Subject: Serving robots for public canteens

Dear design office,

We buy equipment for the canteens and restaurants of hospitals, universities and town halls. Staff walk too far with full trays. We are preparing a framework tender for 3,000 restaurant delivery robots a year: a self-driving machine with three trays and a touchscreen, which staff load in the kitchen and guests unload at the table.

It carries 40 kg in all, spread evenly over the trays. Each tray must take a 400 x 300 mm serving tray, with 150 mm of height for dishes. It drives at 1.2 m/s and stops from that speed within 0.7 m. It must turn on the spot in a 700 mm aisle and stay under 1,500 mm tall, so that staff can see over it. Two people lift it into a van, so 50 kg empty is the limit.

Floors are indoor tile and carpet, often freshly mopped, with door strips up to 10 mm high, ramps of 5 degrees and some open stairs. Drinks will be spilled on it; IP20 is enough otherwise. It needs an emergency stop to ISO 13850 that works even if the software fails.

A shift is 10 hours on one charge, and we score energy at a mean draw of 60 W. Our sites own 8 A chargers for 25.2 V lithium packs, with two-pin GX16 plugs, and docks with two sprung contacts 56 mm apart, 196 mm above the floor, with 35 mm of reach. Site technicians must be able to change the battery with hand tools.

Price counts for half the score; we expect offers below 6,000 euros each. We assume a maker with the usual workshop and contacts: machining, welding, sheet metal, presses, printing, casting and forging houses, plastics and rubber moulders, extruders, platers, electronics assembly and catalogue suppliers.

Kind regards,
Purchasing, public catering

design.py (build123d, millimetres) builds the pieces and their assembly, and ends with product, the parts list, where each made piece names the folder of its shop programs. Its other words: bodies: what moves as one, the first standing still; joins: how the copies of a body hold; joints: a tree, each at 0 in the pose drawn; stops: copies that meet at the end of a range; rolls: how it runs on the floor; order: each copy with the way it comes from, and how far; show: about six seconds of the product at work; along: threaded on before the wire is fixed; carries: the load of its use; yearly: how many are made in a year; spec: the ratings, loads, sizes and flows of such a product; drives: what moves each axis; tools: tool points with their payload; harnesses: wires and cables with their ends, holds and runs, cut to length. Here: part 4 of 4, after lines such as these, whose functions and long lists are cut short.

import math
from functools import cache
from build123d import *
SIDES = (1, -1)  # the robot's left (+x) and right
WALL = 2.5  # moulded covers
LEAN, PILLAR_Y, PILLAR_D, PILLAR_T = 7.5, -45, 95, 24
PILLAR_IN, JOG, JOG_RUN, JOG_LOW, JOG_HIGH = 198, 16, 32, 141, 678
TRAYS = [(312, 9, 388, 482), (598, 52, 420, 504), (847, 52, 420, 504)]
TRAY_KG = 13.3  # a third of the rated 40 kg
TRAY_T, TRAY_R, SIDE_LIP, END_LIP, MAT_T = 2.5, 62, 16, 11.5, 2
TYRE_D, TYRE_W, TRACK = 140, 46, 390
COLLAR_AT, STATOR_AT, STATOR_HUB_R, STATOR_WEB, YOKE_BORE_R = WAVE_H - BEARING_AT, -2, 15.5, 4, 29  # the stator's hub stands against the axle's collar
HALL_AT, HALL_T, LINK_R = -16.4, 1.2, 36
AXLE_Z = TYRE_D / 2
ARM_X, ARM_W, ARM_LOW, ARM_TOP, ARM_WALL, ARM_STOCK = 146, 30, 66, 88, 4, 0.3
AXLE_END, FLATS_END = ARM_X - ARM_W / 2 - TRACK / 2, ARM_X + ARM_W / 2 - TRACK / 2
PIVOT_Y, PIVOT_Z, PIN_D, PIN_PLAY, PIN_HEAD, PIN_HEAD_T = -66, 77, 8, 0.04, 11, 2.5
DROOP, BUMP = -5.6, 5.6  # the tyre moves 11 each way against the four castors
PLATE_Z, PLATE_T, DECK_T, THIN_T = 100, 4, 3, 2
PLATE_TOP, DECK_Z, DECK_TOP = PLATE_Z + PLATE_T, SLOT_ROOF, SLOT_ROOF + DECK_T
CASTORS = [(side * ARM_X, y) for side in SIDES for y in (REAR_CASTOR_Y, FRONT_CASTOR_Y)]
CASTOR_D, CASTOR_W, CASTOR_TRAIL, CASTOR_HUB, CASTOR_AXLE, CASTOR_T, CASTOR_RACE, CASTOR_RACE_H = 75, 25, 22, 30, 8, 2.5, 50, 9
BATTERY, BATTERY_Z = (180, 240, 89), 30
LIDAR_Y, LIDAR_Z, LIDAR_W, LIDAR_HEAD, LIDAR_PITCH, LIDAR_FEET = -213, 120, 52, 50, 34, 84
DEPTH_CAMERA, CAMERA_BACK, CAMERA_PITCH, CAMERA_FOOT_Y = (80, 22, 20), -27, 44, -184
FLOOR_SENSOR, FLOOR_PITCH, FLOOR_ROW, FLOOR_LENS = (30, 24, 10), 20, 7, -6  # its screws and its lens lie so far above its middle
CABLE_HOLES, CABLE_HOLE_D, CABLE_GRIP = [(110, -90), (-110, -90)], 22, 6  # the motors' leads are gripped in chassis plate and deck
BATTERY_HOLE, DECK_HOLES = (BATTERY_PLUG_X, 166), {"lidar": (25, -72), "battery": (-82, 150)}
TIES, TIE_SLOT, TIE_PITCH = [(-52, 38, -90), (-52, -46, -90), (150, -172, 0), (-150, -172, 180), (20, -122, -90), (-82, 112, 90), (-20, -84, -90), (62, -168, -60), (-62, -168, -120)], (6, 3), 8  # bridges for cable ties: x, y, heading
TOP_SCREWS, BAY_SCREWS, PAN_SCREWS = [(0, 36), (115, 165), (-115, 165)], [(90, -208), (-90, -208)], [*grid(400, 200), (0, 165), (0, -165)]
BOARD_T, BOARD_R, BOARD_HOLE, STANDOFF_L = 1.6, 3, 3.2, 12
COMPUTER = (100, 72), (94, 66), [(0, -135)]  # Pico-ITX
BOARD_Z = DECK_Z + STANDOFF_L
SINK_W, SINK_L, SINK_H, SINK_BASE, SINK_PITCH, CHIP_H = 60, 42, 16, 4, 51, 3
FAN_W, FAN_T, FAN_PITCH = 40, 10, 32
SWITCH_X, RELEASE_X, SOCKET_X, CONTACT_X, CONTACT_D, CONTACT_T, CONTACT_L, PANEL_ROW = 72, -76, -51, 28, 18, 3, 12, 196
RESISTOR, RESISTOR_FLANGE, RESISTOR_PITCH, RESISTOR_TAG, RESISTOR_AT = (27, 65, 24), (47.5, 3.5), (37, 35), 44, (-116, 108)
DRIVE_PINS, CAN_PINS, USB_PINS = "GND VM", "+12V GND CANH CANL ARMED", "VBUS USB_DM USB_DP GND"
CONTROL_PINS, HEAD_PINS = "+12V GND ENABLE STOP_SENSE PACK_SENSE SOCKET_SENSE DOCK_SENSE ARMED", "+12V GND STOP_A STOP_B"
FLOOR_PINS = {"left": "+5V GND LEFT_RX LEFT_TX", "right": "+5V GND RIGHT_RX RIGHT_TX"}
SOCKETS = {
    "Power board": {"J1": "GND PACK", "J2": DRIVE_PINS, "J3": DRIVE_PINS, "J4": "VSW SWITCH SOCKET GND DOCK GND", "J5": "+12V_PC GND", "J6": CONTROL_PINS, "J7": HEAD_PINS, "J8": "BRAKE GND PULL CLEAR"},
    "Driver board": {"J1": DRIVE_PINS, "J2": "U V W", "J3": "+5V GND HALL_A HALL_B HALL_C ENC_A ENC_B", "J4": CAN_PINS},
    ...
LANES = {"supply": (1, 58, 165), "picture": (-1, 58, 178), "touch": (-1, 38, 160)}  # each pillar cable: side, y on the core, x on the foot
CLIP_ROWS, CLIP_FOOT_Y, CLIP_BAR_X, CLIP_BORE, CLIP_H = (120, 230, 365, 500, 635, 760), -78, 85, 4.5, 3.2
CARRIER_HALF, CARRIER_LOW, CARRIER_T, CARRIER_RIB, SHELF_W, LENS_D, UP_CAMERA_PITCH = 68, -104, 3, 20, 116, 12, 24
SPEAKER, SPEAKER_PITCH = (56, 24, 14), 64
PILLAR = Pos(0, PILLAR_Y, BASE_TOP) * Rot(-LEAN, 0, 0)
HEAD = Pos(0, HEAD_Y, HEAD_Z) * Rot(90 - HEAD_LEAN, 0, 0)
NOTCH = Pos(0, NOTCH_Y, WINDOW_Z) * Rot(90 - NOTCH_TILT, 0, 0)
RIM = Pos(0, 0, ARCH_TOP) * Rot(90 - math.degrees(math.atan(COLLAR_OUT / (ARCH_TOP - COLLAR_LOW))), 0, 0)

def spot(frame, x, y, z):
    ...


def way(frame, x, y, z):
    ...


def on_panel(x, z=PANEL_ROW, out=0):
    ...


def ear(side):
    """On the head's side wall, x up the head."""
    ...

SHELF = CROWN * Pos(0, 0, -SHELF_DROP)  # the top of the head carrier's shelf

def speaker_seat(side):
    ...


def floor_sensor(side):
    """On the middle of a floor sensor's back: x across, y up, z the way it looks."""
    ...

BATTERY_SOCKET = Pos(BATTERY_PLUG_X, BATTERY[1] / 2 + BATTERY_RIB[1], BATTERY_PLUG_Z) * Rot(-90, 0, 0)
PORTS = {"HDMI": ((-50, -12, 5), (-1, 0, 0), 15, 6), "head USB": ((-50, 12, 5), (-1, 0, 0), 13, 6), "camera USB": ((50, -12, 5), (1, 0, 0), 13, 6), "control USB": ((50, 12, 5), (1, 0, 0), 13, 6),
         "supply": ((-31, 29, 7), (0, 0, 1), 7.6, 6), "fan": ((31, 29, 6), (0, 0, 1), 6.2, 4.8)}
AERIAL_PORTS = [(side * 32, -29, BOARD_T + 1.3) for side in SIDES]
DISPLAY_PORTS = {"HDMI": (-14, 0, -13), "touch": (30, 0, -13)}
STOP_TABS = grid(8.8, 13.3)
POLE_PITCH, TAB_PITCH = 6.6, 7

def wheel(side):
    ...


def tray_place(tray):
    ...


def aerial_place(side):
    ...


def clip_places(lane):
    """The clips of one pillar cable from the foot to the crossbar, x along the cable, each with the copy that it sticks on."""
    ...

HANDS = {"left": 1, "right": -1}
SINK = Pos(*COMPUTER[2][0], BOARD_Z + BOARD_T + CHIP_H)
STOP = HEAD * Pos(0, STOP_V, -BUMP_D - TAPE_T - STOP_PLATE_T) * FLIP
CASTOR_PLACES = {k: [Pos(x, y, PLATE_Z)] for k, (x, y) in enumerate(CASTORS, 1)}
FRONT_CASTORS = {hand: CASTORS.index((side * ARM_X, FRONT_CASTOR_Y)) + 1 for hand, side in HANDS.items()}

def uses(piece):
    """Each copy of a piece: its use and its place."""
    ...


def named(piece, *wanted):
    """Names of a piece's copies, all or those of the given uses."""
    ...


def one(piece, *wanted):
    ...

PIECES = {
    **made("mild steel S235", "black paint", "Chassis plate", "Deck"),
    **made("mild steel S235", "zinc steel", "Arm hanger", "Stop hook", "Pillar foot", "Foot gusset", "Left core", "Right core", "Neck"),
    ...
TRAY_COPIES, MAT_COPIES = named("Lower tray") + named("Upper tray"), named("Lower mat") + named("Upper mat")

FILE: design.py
BODIES = {"chassis": ["Chassis plate-1"], "fan rotor": ["Fan rotor-1"], "stop button": ["Stop button head-1"], "rocker": ["Switch rocker-1"], "release rocker": ["Release rocker-1"]}
JOINTS = []
JOINS = [
    *[[copy, "Deck-1", "press"] for copy in named("Standoff", "deck") + named("Clinch nut M4", "deck", "tabs")],
    *[[copy, "Chassis plate-1", "press"] for copy in named("Clinch nut M6", "plate") + named("Hanger dowel")],
    *[[copy, panel, "snap"] for piece, panel in (("Plate strain relief", "Chassis plate-1"), ("Deck strain relief", "Deck-1")) for copy in named(piece)],
    *[[copy, "Cross beam-1", "press"] for copy in named("Clinch nut M6", "beam")],
    *[[copy, "Head carrier-1", "press"] for copy in named("Standoff", "head", "shelf")],
    *[[copy, "Neck-1", "press"] for copy in named("Clinch nut M5")],
    *[[copy, one("Pillar foot", hand), "weld"] for hand in HANDS for copy in named("Foot gusset", hand)],  # MAG fillets of 3
    *[[copy, f"{hand.title()} core-1", "press"] for hand in HANDS for copy in named("Dowel", hand)],
    *[[mat, tray, "rests"] for mat, tray in zip(MAT_COPIES, TRAY_COPIES)],
    *[[copy, "Skirt-1", "glue"] for copy in ["Sensor window-1", *named("Aerial")]],
    *[[copy, "Head frame-1", "glue"] for copy in ["Cover glass-1", "Camera glass-1", *named("Ear grille")]],
    *[[copy, seat, "glue"] for lane in LANES for copy, (_, seat) in zip(named("Cable clip", lane), clip_places(lane))],
    ["Collar trim-1", "Arch-1", "glue"],
    ["Stop plate-1", "Head back-1", "glue"],
    ["Microphone gasket-1", "Microphone board-1", "glue"],
    ["Battery pad-1", "Battery strap-1", "glue"],
    ["Top cover-1", "Skirt-1", "snap"],
    ["Switch housing-1", "Rear band-1", "snap"],
    ["Release housing-1", "Rear band-1", "snap"],
]
for hand, side in HANDS.items():
    bearings = (f"{hand} drum", f"{hand} cover")
    BODIES[f"{hand} arm"] = [copy for piece in ("Swing arm", "Axle clamp", "Axle", "Axle grommet", "Stator core", "Stator winding", "Hall board", "Stator key", "Wave washer", "Pivot bush", "Screw M6x25", "Screw M6x12")
                             for copy in named(piece, hand)] + named("Bearing inner ring", *bearings) + named("Castor plate", FRONT_CASTORS[hand])
    BODIES[f"{hand} wheel"] = [copy for piece in ("Rotor drum", "End cover", "Tyre", "Magnet ring", "Encoder ring", "Screw M3x8") for copy in named(piece, hand)] + named("Bearing outer ring", *bearings)
    JOINTS += [{"name": f"{hand} suspension", "type": "hinge", "on": "chassis", "moves": f"{hand} arm", "at": [side * ARM_X, PIVOT_Y, PIVOT_Z], "axis": [1, 0, 0], "range": [DROOP, BUMP], "holds_by": "load"},  # the floor sets it, under tyre and castor
               {"name": f"{hand} wheel", "type": "hinge", "on": f"{hand} arm", "moves": f"{hand} wheel", "at": [side * TRACK / 2, 0, AXLE_Z], "axis": [1, 0, 0]}]
    JOINS += [[one("Tyre", hand), one("Rotor drum", hand), "overmould"], [one("Magnet ring", hand), one("Rotor drum", hand), "glue"], [one("Encoder ring", hand), one("End cover", hand), "glue"],
              [one("Hall board", hand), one("Stator winding", hand), "glue"],
              [one("Bearing outer ring", bearings[0]), one("Rotor drum", hand), "press"], [one("Bearing outer ring", bearings[1]), one("End cover", hand), "press"],
              *[[copy, one("Axle", hand), "press"] for copy in named("Stator core", hand) + named("Axle grommet", hand)],
              *[[copy, one("Swing arm", hand), "press"] for copy in named("Pivot bush", hand)],
              [one("Clinch nut M4", f"{hand} hook"), one("Stop hook", hand), "press"]]
for k, (x, y) in enumerate(CASTORS, 1):
    BODIES[f"castor fork {k}"], BODIES[f"castor wheel {k}"] = named("Castor fork", k), named("Castor wheel", k)
    carrier = next((f"{hand} arm" for hand in HANDS if FRONT_CASTORS[hand] == k), "chassis")
    JOINTS += [{"name": f"castor swivel {k}", "type": "hinge", "on": carrier, "moves": f"castor fork {k}", "at": [x, y, PLATE_Z - CASTOR_RACE_H], "axis": [0, 0, 1]},
               {"name": f"castor roll {k}", "type": "hinge", "on": f"castor fork {k}", "moves": f"castor wheel {k}", "at": [x, y + CASTOR_TRAIL, CASTOR_D / 2], "axis": [1, 0, 0]}]
JOINTS += [{"name": "fan", "type": "hinge", "on": "chassis", "moves": "fan rotor", "at": spot(SINK, 0, 0, SINK_H + FAN_T / 2), "axis": [0, 0, 1]},
           {"name": "stop button", "type": "slide", "on": "chassis", "moves": "stop button", "at": spot(STOP, 0, 0, 27), "axis": way(STOP, 0, 0, -1), "range": [0, 4], "holds_by": ["Stop button body-1", "Stop button head-1"]},
           {"name": "power switch", "type": "hinge", "on": "chassis", "moves": "rocker", "at": spot(on_panel(SWITCH_X), 0, 0, 1), "axis": way(on_panel(SWITCH_X), 0, 1, 0), "range": [0, 20], "holds_by": ["Switch housing-1", "Switch rocker-1"]},
           {"name": "brake release", "type": "hinge", "on": "chassis", "moves": "release rocker", "at": spot(on_panel(RELEASE_X), 0, 0, 1), "axis": way(on_panel(RELEASE_X), 0, 1, 0), "range": [0, 20], "holds_by": ["Release housing-1", "Release rocker-1"]}]


def put(copies, direction=None, travel=30):
    copies = [copies] if isinstance(copies, str) else copies
    return {"put": copies, **({"from": list(direction), "travel": travel} if direction else {})}


def group(name, *steps):
    return {"group": name, "steps": list(steps)}


def opposite(direction):
    return [-v for v in direction]


UP, DOWN, FORE, AFT = (0, 0, 1), (0, 0, -1), (0, -1, 0), (0, 1, 0)
RISE, FACE, SIGHT, DIP = (way(frame, 0, 0, 1) for frame in (PILLAR, HEAD, NOTCH, floor_sensor(1)))


def drive_steps(hand, side):
    """One arm is hung under the chassis; its hub motor is built and clamped into it from below."""
    out, inward = (side, 0, 0), (-side, 0, 0)
    bearing = lambda end: named("Bearing inner ring", f"{hand} {end}") + named("Bearing outer ring", f"{hand} {end}")
    return [
        group(f"{hand} stator", put(one("Axle", hand)), put(one("Stator key", hand), DOWN), put([one(piece, hand) for piece in ("Stator core", "Stator winding", "Hall board")], out, 50)),
        group(f"{hand} end cover", put(one("End cover", hand)), put(bearing("cover"), out), put(one("Encoder ring", hand), out)),
        group(f"{hand} motor", put(one("Rotor drum", hand)), put(one("Tyre", hand), out, 60), put(one("Magnet ring", hand), inward, 50), put(bearing("drum"), inward, 50),
              put(f"@{hand} stator", inward, 60), put(one("Wave washer", hand), inward, 70), put(f"@{hand} end cover", inward, 70), put(named("Screw M3x8", hand), inward), put(one("Axle grommet", hand), inward)),
        group(f"{hand} arm", put(one("Swing arm", hand)), *[put(copy, (end, 0, 0)) for copy, end in zip(named("Pivot bush", hand), SIDES)]),
        group(f"{hand} hook", put(one("Stop hook", hand)), put(one("Clinch nut M4", f"{hand} hook"), DOWN), put(one("Rubber stop", f"{hand} hook"), UP, 80)),
        put(f"@{hand} arm", DOWN, 130), put(one("Pivot pin", hand), out, 120), put(one("Pivot clip", hand), DOWN, 100),
        put(f"@{hand} motor", DOWN, 150), put(one("Axle clamp", hand), DOWN, 90), put(named("Screw M6x25", hand), DOWN, 90),
        put(f"@{hand} hook", DOWN, 110)]


ORDER = [
    put("Chassis plate-1"), put(named("Clinch nut M6", "plate") + named("Hanger dowel"), UP), put(named("Plate grommet"), UP), put(named("Deck post"), UP), put(named("Screw M6x16", "post"), DOWN),
    put(named("Arm hanger") + named("Rubber stop", "left plate", "right plate"), DOWN), put(named("Screw M6x12", "hanger"), DOWN, 90),
    *[step for hand, side in HANDS.items() for step in drive_steps(hand, side)], put(named("Screw M6x12", "hook"), DOWN, 110), put(named("Plate strain relief"), UP, 80),
    *[put([one(piece, k) for piece in ("Castor plate", "Castor fork", "Castor wheel")], DOWN, 110) for k in CASTOR_PLACES], put(named("Screw M6x12", "castor", *HANDS), DOWN, 110),
    put(named("Spacer M4x70"), DOWN, 110), put(named("Spacer M4x50", "skirt") + named("Spacer M4x35"), UP, 80),
    group("battery strap", put("Battery strap-1"), put("Battery pad-1", DOWN)), put("@battery strap", UP, 80), put(named("Screw M4x8", "strap"), UP, 80),
    group("lidar", put("Lidar bracket-1"), put("Lidar-1", UP), put(named("Screw M3x6", "lidar"), DOWN)),
    put("@lidar", DOWN, 80), put(named("Screw M4x8", "lidar"), DOWN, 80), put("Lidar bay-1", UP, 60), put(named("Screw M4x8", "bay"), UP, 60),
    *[group(f"{hand} floor sensor", put(one("Floor bracket", hand)), put(one("Floor sensor", hand), DIP), put(named("Screw M3x6", f"{hand} floor"), opposite(DIP))) for hand in HANDS],
    *[group(f"{hand} foot", put(one("Pillar foot", hand)), put(named("Foot gusset", hand), UP, 80)) for hand in HANDS],
    group("cross beam", put("Cross beam-1"), put(named("Clinch nut M6", "beam"), DOWN)),
    group("depth camera", put("Camera bracket-1"), put("Depth camera-1", SIGHT), put(named("Screw M3x6", "camera"), opposite(SIGHT))),
    group("deck", put("Deck-1"), put(named("Standoff", "deck") + named("Clinch nut M4", "deck"), DOWN), put(named("Clinch nut M4", "tabs"), FORE),
          put(named("Deck grommet"), UP, 50), put(named("Spacer M4x75"), UP, 50),
          put("@cross beam", DOWN), *[put(f"@{hand} foot", UP, 90) for hand in HANDS], put(named("Screw M6x16", "beam"), UP, 100)),
    put("@deck", UP, 60), put(named("Screw M6x16", "deck"), UP, 100), put("@depth camera", UP, 90), put(named("Screw M4x8", "camera"), UP, 90),
    *[put(f"@{hand} floor sensor", UP, 90) for hand in HANDS], put(["Brake resistor-1", *named("Deck strain relief"), *named("Spacer M4x50", "feet")], UP, 90), put(named("Screw M4x8", "floor", "resistor"), UP, 90),
    group("computer", put("Computer-1"), put("Heat sink-1", UP), put(named("Screw M3x8", "sink"), UP), put(["Fan frame-1", "Fan rotor-1"], UP), put(named("Screw M3x16"), UP)),
    put("@computer", UP, 90), put(["Power board-1", "Control board-1", *named("Driver board")], UP, 90), put(named("Screw M3x6", "boards"), UP, 90),
    group("skirt", put("Skirt-1"), put("Sensor window-1", opposite(SIGHT)), *[put(one("Aerial", hand), (-side, 0, 0)) for hand, side in HANDS.items()]),
    put("@skirt", UP, 230), put(named("Sunk screw M4x10"), UP, 110),
    group("rear band", put("Rear band-1"), *[put([f"{name} housing-1", f"{name} rocker-1"], AFT, 40) for name in ("Switch", "Release")], put(["Charge socket-1", *named("Dock contact")], AFT, 40),
          put(["Socket nut-1", *named("Nut M5", "contact")], FORE)),
    put("@rear band", AFT, 110), put(named("Screw M4x8", "band"), AFT, 50), put(named("Nut M5", "lug"), FORE, 15),
    group("neck", put("Neck-1"), put(named("Clinch nut M5"), opposite(FACE), 12)),
    group("portal", put("Crossbar-1"), put(["Left core-1", "Right core-1"], opposite(RISE)), put(named("Screw M6x20", "crossbar"), RISE), put("@neck", way(PILLAR, 0, -1, 0), 70),
          put(named("Screw M5x12", "neck"), opposite(RISE)), put("Arch-1", opposite(RISE), 950), put(named("Screw M4x8", "arch"), opposite(RISE)), put("Collar trim-1", way(PILLAR * RIM, 0, 0, 1)),
          *[put(named("Dowel", hand), (side, 0, 0)) for hand, side in HANDS.items()]),
    put("@portal", UP, 90), *[put(named("Screw M6x20", hand), (side, 0, 0), 40) for hand, side in HANDS.items()],
    *[put(copy, way(place, 0, 0, 1), 50) for copy, (_, place) in zip(named("Cable clip"), uses("Cable clip"))],
    put("Head back-1", FACE, 60),
    put("Stop plate-1", opposite(FACE)), put(["Stop button body-1", "Stop button head-1"], opposite(FACE)), put("Stop button nut-1", FACE, 70), put("Stop button contacts-1", FACE, 70),
    group("head carrier", put("Head carrier-1"), put(named("Standoff", "head"), opposite(FACE)), put(named("Standoff", "shelf"), DOWN, 15), put("Upward camera-1", DOWN, 25),
          put(named("Screw M3x8", "upward camera"), UP), put("Microphone board-1", UP), put(named("Screw M3x6", "microphones"), UP), put("Microphone gasket-1", UP),
          put("Head board-1", FACE, 60), put(named("Screw M3x6", "head board"), FACE, 60),
          *[put(named(piece, hand), (side, 0, 0)) for hand, side in HANDS.items() for piece in ("Speaker", "Screw M3x6")]),
    put("@head carrier", FACE, 60), put(named("Screw M5x12", "head"), FACE, 70), put(named("Screw M3x6", "head back"), opposite(FACE)),
    *[step for hand, side in HANDS.items() for step in ({"put": [f"{hand.title()} inner cover-1"], "path": [[-60 * side, 0, 0], [0, 0, 5], [0, -400, 0]]},
                                                        put(named("Screw M3x8", f"{hand} pillar"), (-side, 0, 0)))],
    {"put": ["Arch top-1"], "path": [way(HEAD, 0, 40, 0), [0, 150, 0]]}, put(named("Tapping screw", "arch"), opposite(RISE), 40),
    *[step for hand, side in HANDS.items() for step in (put(f"{hand.title()} outer cover-1", (side, 0, 0), 60), put(named("Tapping screw", hand), (-side, 0, 0)),
                                                        put(named("Screw M4x8", hand), UP, 200))],
    {"put": ["Top cover-1"], "path": [[200 * v for v in RISE], [0, -520, 0]]}, put(named("Sealing washer"), UP), put(named("Screw M4x8", "top"), UP),
    group("face", put("Head frame-1"), put(["Cover glass-1", "Display-1"], FACE), put("Camera glass-1", UP), *[put(one("Ear grille", hand), way(HEAD * ear(side), 0, 0, 1)) for hand, side in HANDS.items()]),
    put("@face", FACE, 100), put(named("Tapping screw", "head"), opposite(FACE)),
    put("Battery-1", DOWN, 130), put("Battery cradle-1", DOWN, 110), put(named("Screw M4x8", "cradle"), DOWN, 110), put("Belly pan-1", DOWN, 60), put(named("Screw M4x8", "pan"), DOWN, 50),
    *[put(named(piece, hand), (-side, 0, 0), 60) for hand, side in HANDS.items() for piece in ("Tray bracket", "Screw M5x16")],
    *[step for k, tray in enumerate(TRAY_COPIES) for step in ({"put": [tray], "path": [[0, 0, 12], [0, -520, 0]]}, put(named("Sunk screw M3x8", k), UP))],
    {"put": MAT_COPIES, "path": [[0, 0, 20], [0, -520, 0]]},
]

# ---------------------------------------------------------------- wiring
def on_board(copy, ref, **more):
    return {"board": copy, "ref": ref, **more}


def end_at(copy, by, frame, at, out, row=(1, 0, 0), **more):
    return {"on": copy, "by": by, "at": spot(frame, *at), "out": way(frame, *out), "row": way(frame, *row), **more}


def on_computer(port, by):
    at, out = PORTS[port][:2]
    return end_at("Computer-1", by, Pos(*COMPUTER[2][0], BOARD_Z + BOARD_T), at, out, (0, 1, 0) if out[0] else (1, 0, 0))


def deck_tie(k, z=DECK_TOP + 2):
    x, y, heading = TIES[k]
    return {"tie": "Deck-1", "at": [x, y, z], "along": way(Rot(0, 0, heading), 1, 0, 0)}


def pin_to_pin(nets, size, colours, amps, first="a", second="b", shift=0):
    return [[net, f"{first}.{k}", f"{second}.{k + shift}", f"{size} {colour}", amps] for k, (net, colour) in enumerate(zip(nets.split(), colours.split()), 1)]


def cable(kind, d, amps, nets=None, colours="red white green black"):
    cores = nets and [[net, str(k), str(k), colour, amps] for k, (net, colour) in enumerate(zip(nets.split(), colours.split()), 1)]
    return [{"kind": kind, "d": d, "from": "a", "to": "b", **({"cores": cores} if cores else {"amps": amps})}]


def in_head(*points):
    return [spot(HEAD, *point) for point in points]


def jumper(name, after, a, b, length, points, cover=None, **conductors):
    """A short harness from one end straight to another."""
    via = ["a", length, *[list(point) for point in points], "b"]
    return {"name": name, "after": after, "ends": {"a": a, "b": b}, "runs": [{"via": via, "cover": cover} if cover else via], **conductors}


def pillar_cable(name, lane, a, b, lengths, in_base, past_neck, cables):
    """Over the foot, up the core's outer face, along the crossbar and through the neck."""
    side, y, _ = LANES[lane]
    holds = {f"c{k}": {"by": copy, "at": spot(place, 0, 0, CLIP_H), "along": way(place, 1, 0, 0)} for k, (copy, (place, _)) in enumerate(zip(named("Cable clip", lane), clip_places(lane)))}
    up = lambda *points: [spot(PILLAR, side * x, v, s) for x, v, s in points]
    out, beside = PILLAR_IN + 9 + y / 8, lambda off: PILLAR_D / 2 + side * off  # the left cable passes behind the foot's gussets, the right ones ahead of them
    guides = [in_base, up((out - 26, beside(50), -42), (out - 8, beside(42), -20), (out, beside(38.5), 18), (215, beside(14), 65)), up((216, y, 138), (232, y, 172)), [], [], [], up((232, y, 680), (216, y, 713)),
              up((214, y, 812), (198, y, 828), (165, y, 847)), in_head(*past_neck)]
    via = ["a", *[item for length, points, to in zip((*lengths[:2], 115, 136, 136, 136, 130, 196, lengths[2]), guides, [*holds, "b"]) for item in (length, *[list(p) for p in points], to)]]
    return {"name": name, "after": "@head carrier", "ends": {"a": a, "b": b}, "holds": holds, "runs": [via], "cables": cables}


def motor_harness(hand, side, driver):
    """The leads of winding and Hall board are glued to the stator's web, enter the axle in a sleeve through the slot in its collar,
    are gripped in its mouth, flex in a bow beside the arm's pivot, and are gripped again in chassis plate and deck."""
    x, y = CABLE_HOLES[side < 0]
    pins, hub, built = SOCKETS["Driver board"], wheel(side), one("Stator core", hand)
    return {"name": f"{hand.title()} motor", "after": built,
            "ends": {"phases": on_board(driver, "J2", fitted_in_place=True, after=driver), "sensors": on_board(driver, "J3", fitted_in_place=True, after=driver),
                     "winding": end_at(one("Stator winding", hand), "lead", hub, (-LINK_R, 0, HALL_AT + 3), (1, 0, 0), (0, 1, 0), pitch=1.8),
                     "hall": end_at(one("Hall board", hand), "lead", hub, (-24, 10, HALL_AT + HALL_T), (0, 0, 1), (0.4, 0.9, 0), pitch=0.8)},
            "holds": {"web": {"by": "glue", "on": built, "at": spot(hub, -15, 0, STATOR_AT - 2.5), "along": way(hub, 1, 0, 0)},
                      "seal": {"by": one("Axle grommet", hand), "at": spot(hub, 0, 0, AXLE_END + 2), "along": [-side, 0, 0], "after": one("Axle grommet", hand)},
                      **{name: {"by": copy, "at": [x, y, z], "along": list(UP), "after": copy}
                         for name, copy, z in (("plate", one("Plate strain relief", hand), PLATE_Z + 1.5), ("deck", one("Deck strain relief", hand), DECK_Z + 1))},
                      "fork": {"at": [x - 3 * side, y + 22, 216], "along": [0, 1, 0.3]}},
            "runs": [["winding", 24, "web"], ["hall", 20, "web"], {"via": ["web", 70, spot(hub, -2.5, 0, -6.5), spot(hub, 0, 0, -14), "seal"], "cover": "shrink"},
                     {"via": ["seal", 135, [x - 4 * side, -22, AXLE_Z - 2], [x - side, y + 22, AXLE_Z - 2], "plate", 70, "deck", 55, "fork"], "cover": "braid"},
                     ["fork", 56, "phases"], ["fork", 58, "sensors"]],
            "wires": pin_to_pin(pins["J2"], "AWG18 PTFE", "yellow green blue", 5.5, "phases", "winding") + pin_to_pin(pins["J3"], "AWG28 PTFE", "red black yellow green blue white grey", 0.05, "sensors", "hall")}


# Rails
#   PACK, VBAT  25.2 V 13 A from the battery, main fuse 15 A; charged at 8 A from socket or dock through diodes and a fuse of 10 A
#   VM          25.2 V 11 A, through two relays in series, to the two driver boards; for half a second each may draw 10 A, which gives 16 A in a standing motor's phases
#   VSW         25.2 V 1.6 A, fuse 5 A and power switch, to the converters
#   +12V_PC     3 A converter: computer 1.3 A, and the fan on the computer's header
#   +12V        3 A converter: control board, gate drivers, head board, relay coils; 1.9 A
#   +5V, +3V3   made on the control board (lidar, floor sensors), the drivers (Hall switches, encoders) and the head board (display, camera, microphones, speakers)
# Each hub motor has its own driver board, which also reads its Hall switches and encoder.
# Stop, category 1: each contact of the stop button feeds one relay's coil through a capacitor. The controller brakes at 1.5 m/s2; after about a second
# the capacitors are spent and either relay cuts VM, whatever the software does. The computer stays on, and the drivers short the windings.
# ARMED frees the gate drivers only while the controller toggles ENABLE, no charging lead is live and the brake release is off; without it the relays drop at once.
# The relays hold themselves: once dropped, they close again only when the controller stops toggling and starts anew, after a confirmation on the screen.
# With VM cut, a break contact lays the brake resistor across it, and the motors brake through the bridges' diodes without power. There is no parking brake.
# The brake release on the rear panel opens the resistor's circuit and drops ARMED, so that the robot can be pushed freely, with a flat pack too.
POWER, CONTROL, HEAD_PCB, DRIVERS = "Power board-1", "Control board-1", "Head board-1", named("Driver board")
HEAD_NETS = SOCKETS["Head board"]
HARNESSES = [
    {"name": "Battery", "after": POWER,
     "ends": {"a": on_board(POWER, "J1"), "b": end_at("Battery-1", "XT60", Pos(0, 0, BATTERY_Z) * BATTERY_SOCKET, (0, 0, 0), UP, after=one("Screw M4x8", "cradle"))}, "holds": {"t": deck_tie(5, DECK_TOP + 3)},
     "runs": [["a", 145, [-50, 100, 232], [-80, 88, 200], "t", 195, [*DECK_HOLES["battery"], DECK_Z], [*BATTERY_HOLE, PLATE_TOP], [*BATTERY_HOLE, 75], "b"]],
     "wires": pin_to_pin("GND PACK", "AWG14 silicone", "black red", 13)},
    jumper("Controller supply", POWER, on_board(POWER, "J6"), on_board(CONTROL, "J1"), 130, [(48, 76, 212), (27, 30, 212)], "braid", wires=pin_to_pin(CONTROL_PINS, "AWG24", "red black yellow white blue green grey orange", 0.6)),
    {"name": "Floor sensors", "after": one("Screw M4x8", "floor"),
     "ends": {"a": on_board(CONTROL, "J6", after=CONTROL), **{hand: end_at(one("Floor sensor", hand), "JST GH 4", floor_sensor(side), (0, FLOOR_ROW, 0), DOWN, keyed="label") for hand, side in HANDS.items()}},
     "holds": {"t": deck_tie(6), "fork": {"at": [-8, -132, DECK_TOP + 3], "along": list(FORE)}, "left tie": deck_tie(7), "right tie": deck_tie(8)},
     "runs": [{"via": ["a", 70, [-23, -52, 203], "t", 51, "fork"], "cover": "braid"},
              *[["fork", 80 + 7 * side, [side * 30 - 4, -151, DECK_TOP + 3], f"{hand} tie", 62, hand] for hand, side in HANDS.items()]],
     "wires": [wire for k, (hand, nets) in enumerate(FLOOR_PINS.items()) for wire in pin_to_pin(nets, "AWG26", "red black white green", 0.1, hand, "a", 4 * k)]},
    {"name": "Lidar", "after": POWER, "ends": {"a": on_board(CONTROL, "J4"), "b": end_at("Lidar-1", "JST GH 4", Pos(0, LIDAR_Y, LIDAR_Z), (0, LIDAR_W / 2, 11), AFT)}, "holds": {"t": deck_tie(4, DECK_Z - 1.5)},
     "runs": [{"via": ["a", 140, [16, -52, 204], [*DECK_HOLES["lidar"], 185], [*DECK_HOLES["lidar"], 160], [23, -90, 150], "t", 80, "b"], "cover": "braid"}],
     "wires": pin_to_pin(SOCKETS["Control board"]["J4"], "AWG26", "red black white green", 0.4)},
    jumper("Controller USB", POWER, on_board(CONTROL, "J5"), on_computer("control USB", "USB-A"), 170, [(32, -52, 222), (62, -84, 216), (96, -102, 195)], cables=cable("USB cable", 3.2, 0.1, USB_PINS)),
    jumper("Depth camera", POWER, on_computer("camera USB", "USB-A"), end_at("Depth camera-1", "USB-C", NOTCH, (DEPTH_CAMERA[0] / 2, 0, CAMERA_BACK + DEPTH_CAMERA[2] / 2), (1, 0, 0), UP), 145,
           [(115, -184, 206)], cables=cable("USB cable", 4, 0.5)),
    jumper("Fan", POWER, on_computer("fan", "JST PH 2"), end_at("Fan frame-1", "lead", SINK, (FAN_W / 2, 8, SINK_H + 3), (1, 0, 0), AFT), 40, [], wires=pin_to_pin("FAN GND", "AWG28", "red black", 0.1)),
    {"name": "Computer supply", "after": POWER, "ends": {"a": on_board(POWER, "J5"), "b": on_computer("supply", "JST XH 2")}, "holds": {"t1": deck_tie(0), "t2": deck_tie(1)},
     "runs": [{"via": ["a", 108, [-55, 100, 206], [-54, 66, 200], "t1", 88, "t2", 85, [-38, -90, 204], "b"], "cover": "twisted"}], "wires": pin_to_pin("+12V_PC GND", "AWG22", "red black", 1.4)},
    {"name": "Rear panel", "after": "@rear band",
     "ends": {"a": on_board(POWER, "J4"), "switch": end_at("Switch housing-1", "spade 4.8", on_panel(SWITCH_X), (TAB_PITCH / 2, 0, -14), DOWN, pitch=TAB_PITCH),
              "socket": end_at("Charge socket-1", "solder", on_panel(SOCKET_X), (0, 0, -13.5), DOWN, pitch=6.4),
              **{name: end_at(copy, "ring M5", on_panel(side * CONTACT_X), (0, 0, -WALL - 2.5), FORE, DOWN) for name, copy, side in zip(("plus", "minus"), named("Dock contact"), SIDES)}},
     "holds": {"fork": {"at": [0, 186, 224], "along": [0, 1, 0.6]}},
     "runs": [["a", 33, "fork"], ["fork", 115, [30, 200, 226], [60, 184, 208], "switch"], ["fork", 90, [-24, 200, 226], [-45, 196, 206], "socket"], ["fork", 60, "plus"], ["fork", 60, "minus"]],
     "wires": [["VSW", "a.1", "switch.1", "AWG18 silicone orange", 1.6], ["SWITCH", "a.2", "switch.2", "AWG18 silicone red", 1.6], ["SOCKET", "a.3", "socket.1", "AWG18 silicone red", 8],
               ["GND", "a.4", "socket.2", "AWG18 silicone black", 8], ["DOCK", "a.5", "plus.1", "AWG18 silicone red", 8], ["GND", "a.6", "minus.1", "AWG18 silicone black", 8]]},
    {"name": "Brake", "after": "@rear band",
     "ends": {"a": on_board(POWER, "J8"),
              **{name: end_at("Brake resistor-1", "solder", Pos(*RESISTOR_AT, DECK_TOP), (0, end * (RESISTOR_TAG - 2), RESISTOR[2] / 2 + 1.5), UP) for name, end in (("in", -1), ("out", 1))},
              **{name: end_at("Release housing-1", "solder", on_panel(RELEASE_X), (TAB_PITCH / 2, end * POLE_PITCH / 2, -20), DOWN, pitch=TAB_PITCH) for name, end in (("load", -1), ("interlock", 1))}},
     "holds": {"board": {"at": [-80, 104, 222], "along": list(AFT)}, "t": {"tie": named("Spacer M4x75")[-1], "at": [TOP_SCREWS[-1][0] + 6, TOP_SCREWS[-1][1], 214], "along": list(DOWN)},
               "panel": {"at": [-98, 180, 194], "along": [1, 1, 0]}},
     "runs": [["a", 36, "board"], ["in", 75, "board"], ["board", 80, "t", 30, "panel"], ["out", 45, "panel"], ["panel", 55, "load"], ["panel", 55, "interlock"]],
     "wires": [["BRAKE", "a.1", "in.1", "AWG18 silicone red", 5], ["BRAKE_RETURN", "out.1", "load.1", "AWG18 silicone blue", 5], ["GND", "a.2", "load.2", "AWG18 silicone black", 5],
               ["PULL", "a.3", "interlock.1", "AWG22 silicone yellow", 0.01], ["CLEAR", "a.4", "interlock.2", "AWG22 silicone white", 0.01]]},
    pillar_cable("Head supply and stop loop", "supply", on_board(POWER, "J7"), on_board(HEAD_PCB, "J1"), (150, 250, 205), [(80, 124, 220), (125, 120, 192)],
                 [(14, -81, -92), (14, -81, -66), (15, -50, -26)], cable("4x0.34 cable", 4.5, 1.1, HEAD_PINS, "red black yellow white")),
    pillar_cable("Picture", "picture", on_computer("HDMI", "HDMI"), end_at("Display-1", "HDMI", HEAD, DISPLAY_PORTS["HDMI"], FORE), (155, 235, 255), [(-150, -142, 186), (-178, -110, 181)],
                 [(0, -81, -92), (0, -83, -66), (0, -108, -36), (-8, -80, -15)], cable("slim HDMI cable", 4.2, 0.1)),
    pillar_cable("Head USB", "touch", on_computer("head USB", "USB-A"), on_board(HEAD_PCB, "J3"), (120, 235, 200), [(-130, -122, 185), (-156, -102, 182)],
                 [(-14, -81, -86), (-14, -81, -66), (-24, -50, -26)], cable("USB cable", 4, 0.1, USB_PINS)),
    jumper("Touch", "@head carrier", on_board(HEAD_PCB, "J4"), end_at("Display-1", "JST GH 4", HEAD, DISPLAY_PORTS["touch"], FORE), 110, in_head((42, -50, -34), (36, -35, -14)), "twisted",
           wires=pin_to_pin(HEAD_NETS["J4"], "AWG26", "red white green black", 0.8)),
    jumper("Upward camera", HEAD_PCB, on_board(HEAD_PCB, "J5"), end_at("Upward camera-1", "JST GH 4", HEAD * SHELF, (0, 0, -CARRIER_T - 10), DOWN), 100, in_head((-16, 50, -36)), "twisted",
           wires=pin_to_pin(HEAD_NETS["J5"], "AWG26", "red white green black", 0.2)),
    jumper("Microphones", HEAD_PCB, on_board(HEAD_PCB, "J6"), on_board("Microphone board-1", "J1"), 125, in_head((-32, 52, -38), (-32, 115, -16)),
           wires=pin_to_pin(HEAD_NETS["J6"], "AWG28 PTFE", "red black yellow white green blue", 0.02)),
    {"name": "Stop button", "after": "@head carrier",
     "ends": {"a": on_board(HEAD_PCB, "J2"), **{name: end_at("Stop button contacts-1", "solder", STOP, (side * STOP_TABS[0][0], 0, -34), DOWN, AFT, pitch=2 * STOP_TABS[0][1]) for name, side in HANDS.items()}},
     "holds": {"fork": {"at": spot(HEAD, 6, 78, -50), "along": way(HEAD, 0, 1, -0.4)}}, "runs": [["a", 55, "fork"], ["fork", 40, "left"], ["fork", 40, "right"]],
     "wires": pin_to_pin("+12V STOP_A", "AWG24", "red yellow", 0.2, "left", "a") + pin_to_pin("+12V STOP_B", "AWG24", "red white", 0.1, "right", "a", 2)},
]
for k, (hand, side) in enumerate(HANDS.items()):
    HARNESSES += [
        motor_harness(hand, side, DRIVERS[k]),
        jumper(f"{hand.title()} drive supply", POWER, on_board(POWER, f"J{2 + k}"), on_board(DRIVERS[k], "J1"), 95, [(side * 72, 58, 226)], wires=pin_to_pin(DRIVE_PINS, "AWG16 silicone", "black red", 5.5)),
        jumper(f"{hand.title()} drive CAN", POWER, on_board(CONTROL, f"J{2 + k}"), on_board(DRIVERS[k], "J4"), (95, 125)[k], [(side * 68 - 9, 20, 214)], "twisted", wires=pin_to_pin(CAN_PINS, "AWG24", "red black yellow green orange", 0.1)),
        jumper(f"{hand.title()} speaker", one("Speaker", hand), on_board(HEAD_PCB, f"J{7 + k}"), end_at(one("Speaker", hand), "lead", HEAD * speaker_seat(side), (-SPEAKER[0] / 2, 0, 9), (-1, 0, 0), AFT), 100,
               in_head((side * 66, -6, -31), (side * 48, 6, -36)), "twisted", wires=pin_to_pin(HEAD_NETS[f"J{7 + k}"], "AWG26", "red black", 0.8)),
        {"name": f"{hand.title()} aerial", "after": "@skirt", "holds": {"t": deck_tie(2 + k, DECK_TOP + 1)}, "runs": [["a", 135, [side * 55, -182, 180], "t", 110, "b"]], "cables": cable("coax", 1.13, 0.1),
         "ends": {"a": end_at("Computer-1", "U.FL", Pos(*COMPUTER[2][0], BOARD_Z), AERIAL_PORTS[k], UP, exit=list(FORE)), "b": end_at(one("Aerial", hand), "lead", aerial_place(side), (-15, 0, 0.8), (-0.8, 0, 0.6), AFT)}},
    ]

product = {
    "name": "Three-tray restaurant delivery robot",
    "yearly": 3000,
    "pieces": PIECES,
    "bodies": BODIES,
    "joins": JOINS,
    "joints": JOINTS,
    "stops": [{"joint": f"{hand} suspension", "at": at, "between": [one("Swing arm", hand), one("Rubber stop", f"{hand} {use}")]} for hand in HANDS for at, use in ((BUMP, "plate"), (DROOP, "hook"))],
    "drives": [{"joint": f"{hand} wheel", "by": [one("Stator core", hand), one("Magnet ring", hand)], "rated": 6, "peak": 17, "speed": 982, "brake": False} for hand in HANDS],  # 1.2 m/s
    "rolls": {"along": list(FORE), "wheels": [*[[f"{hand} wheel", one("Tyre", hand)] for hand in HANDS], *[[f"castor roll {k}", one("Castor wheel", k)] for k in CASTOR_PLACES]]},
    "tools": [{"on": copy, "at": spot(tray_place(tray), 0, 0, TRAY_T), "payload_kg": TRAY_KG} for copy, tray in zip(TRAY_COPIES, TRAYS)],
    "carries": [{"on": [copy], "newtons": round(10 * TRAY_KG)} for copy in TRAY_COPIES],
    "harnesses": HARNESSES,
    "order": ORDER,
    "show": [{"move": {"power switch": 20}, "seconds": 0.4}, {"move": {"roll": 700, "fan": 1800}, "seconds": 2.2},
             {"move": {f"castor swivel {k}": 180 for k in CASTOR_PLACES}, "seconds": 0.8}, {"move": {"roll": 0, "fan": 3600}, "seconds": 2.2}, {"move": {"stop button": 4}, "seconds": 0.4}],
    "spec": {"size": [480, 540, 1330], "grams": 40000, "volts": 25.2, "watts": 60, "run_hours": 10, "ip": 20},  # mass and mean power are estimates
}
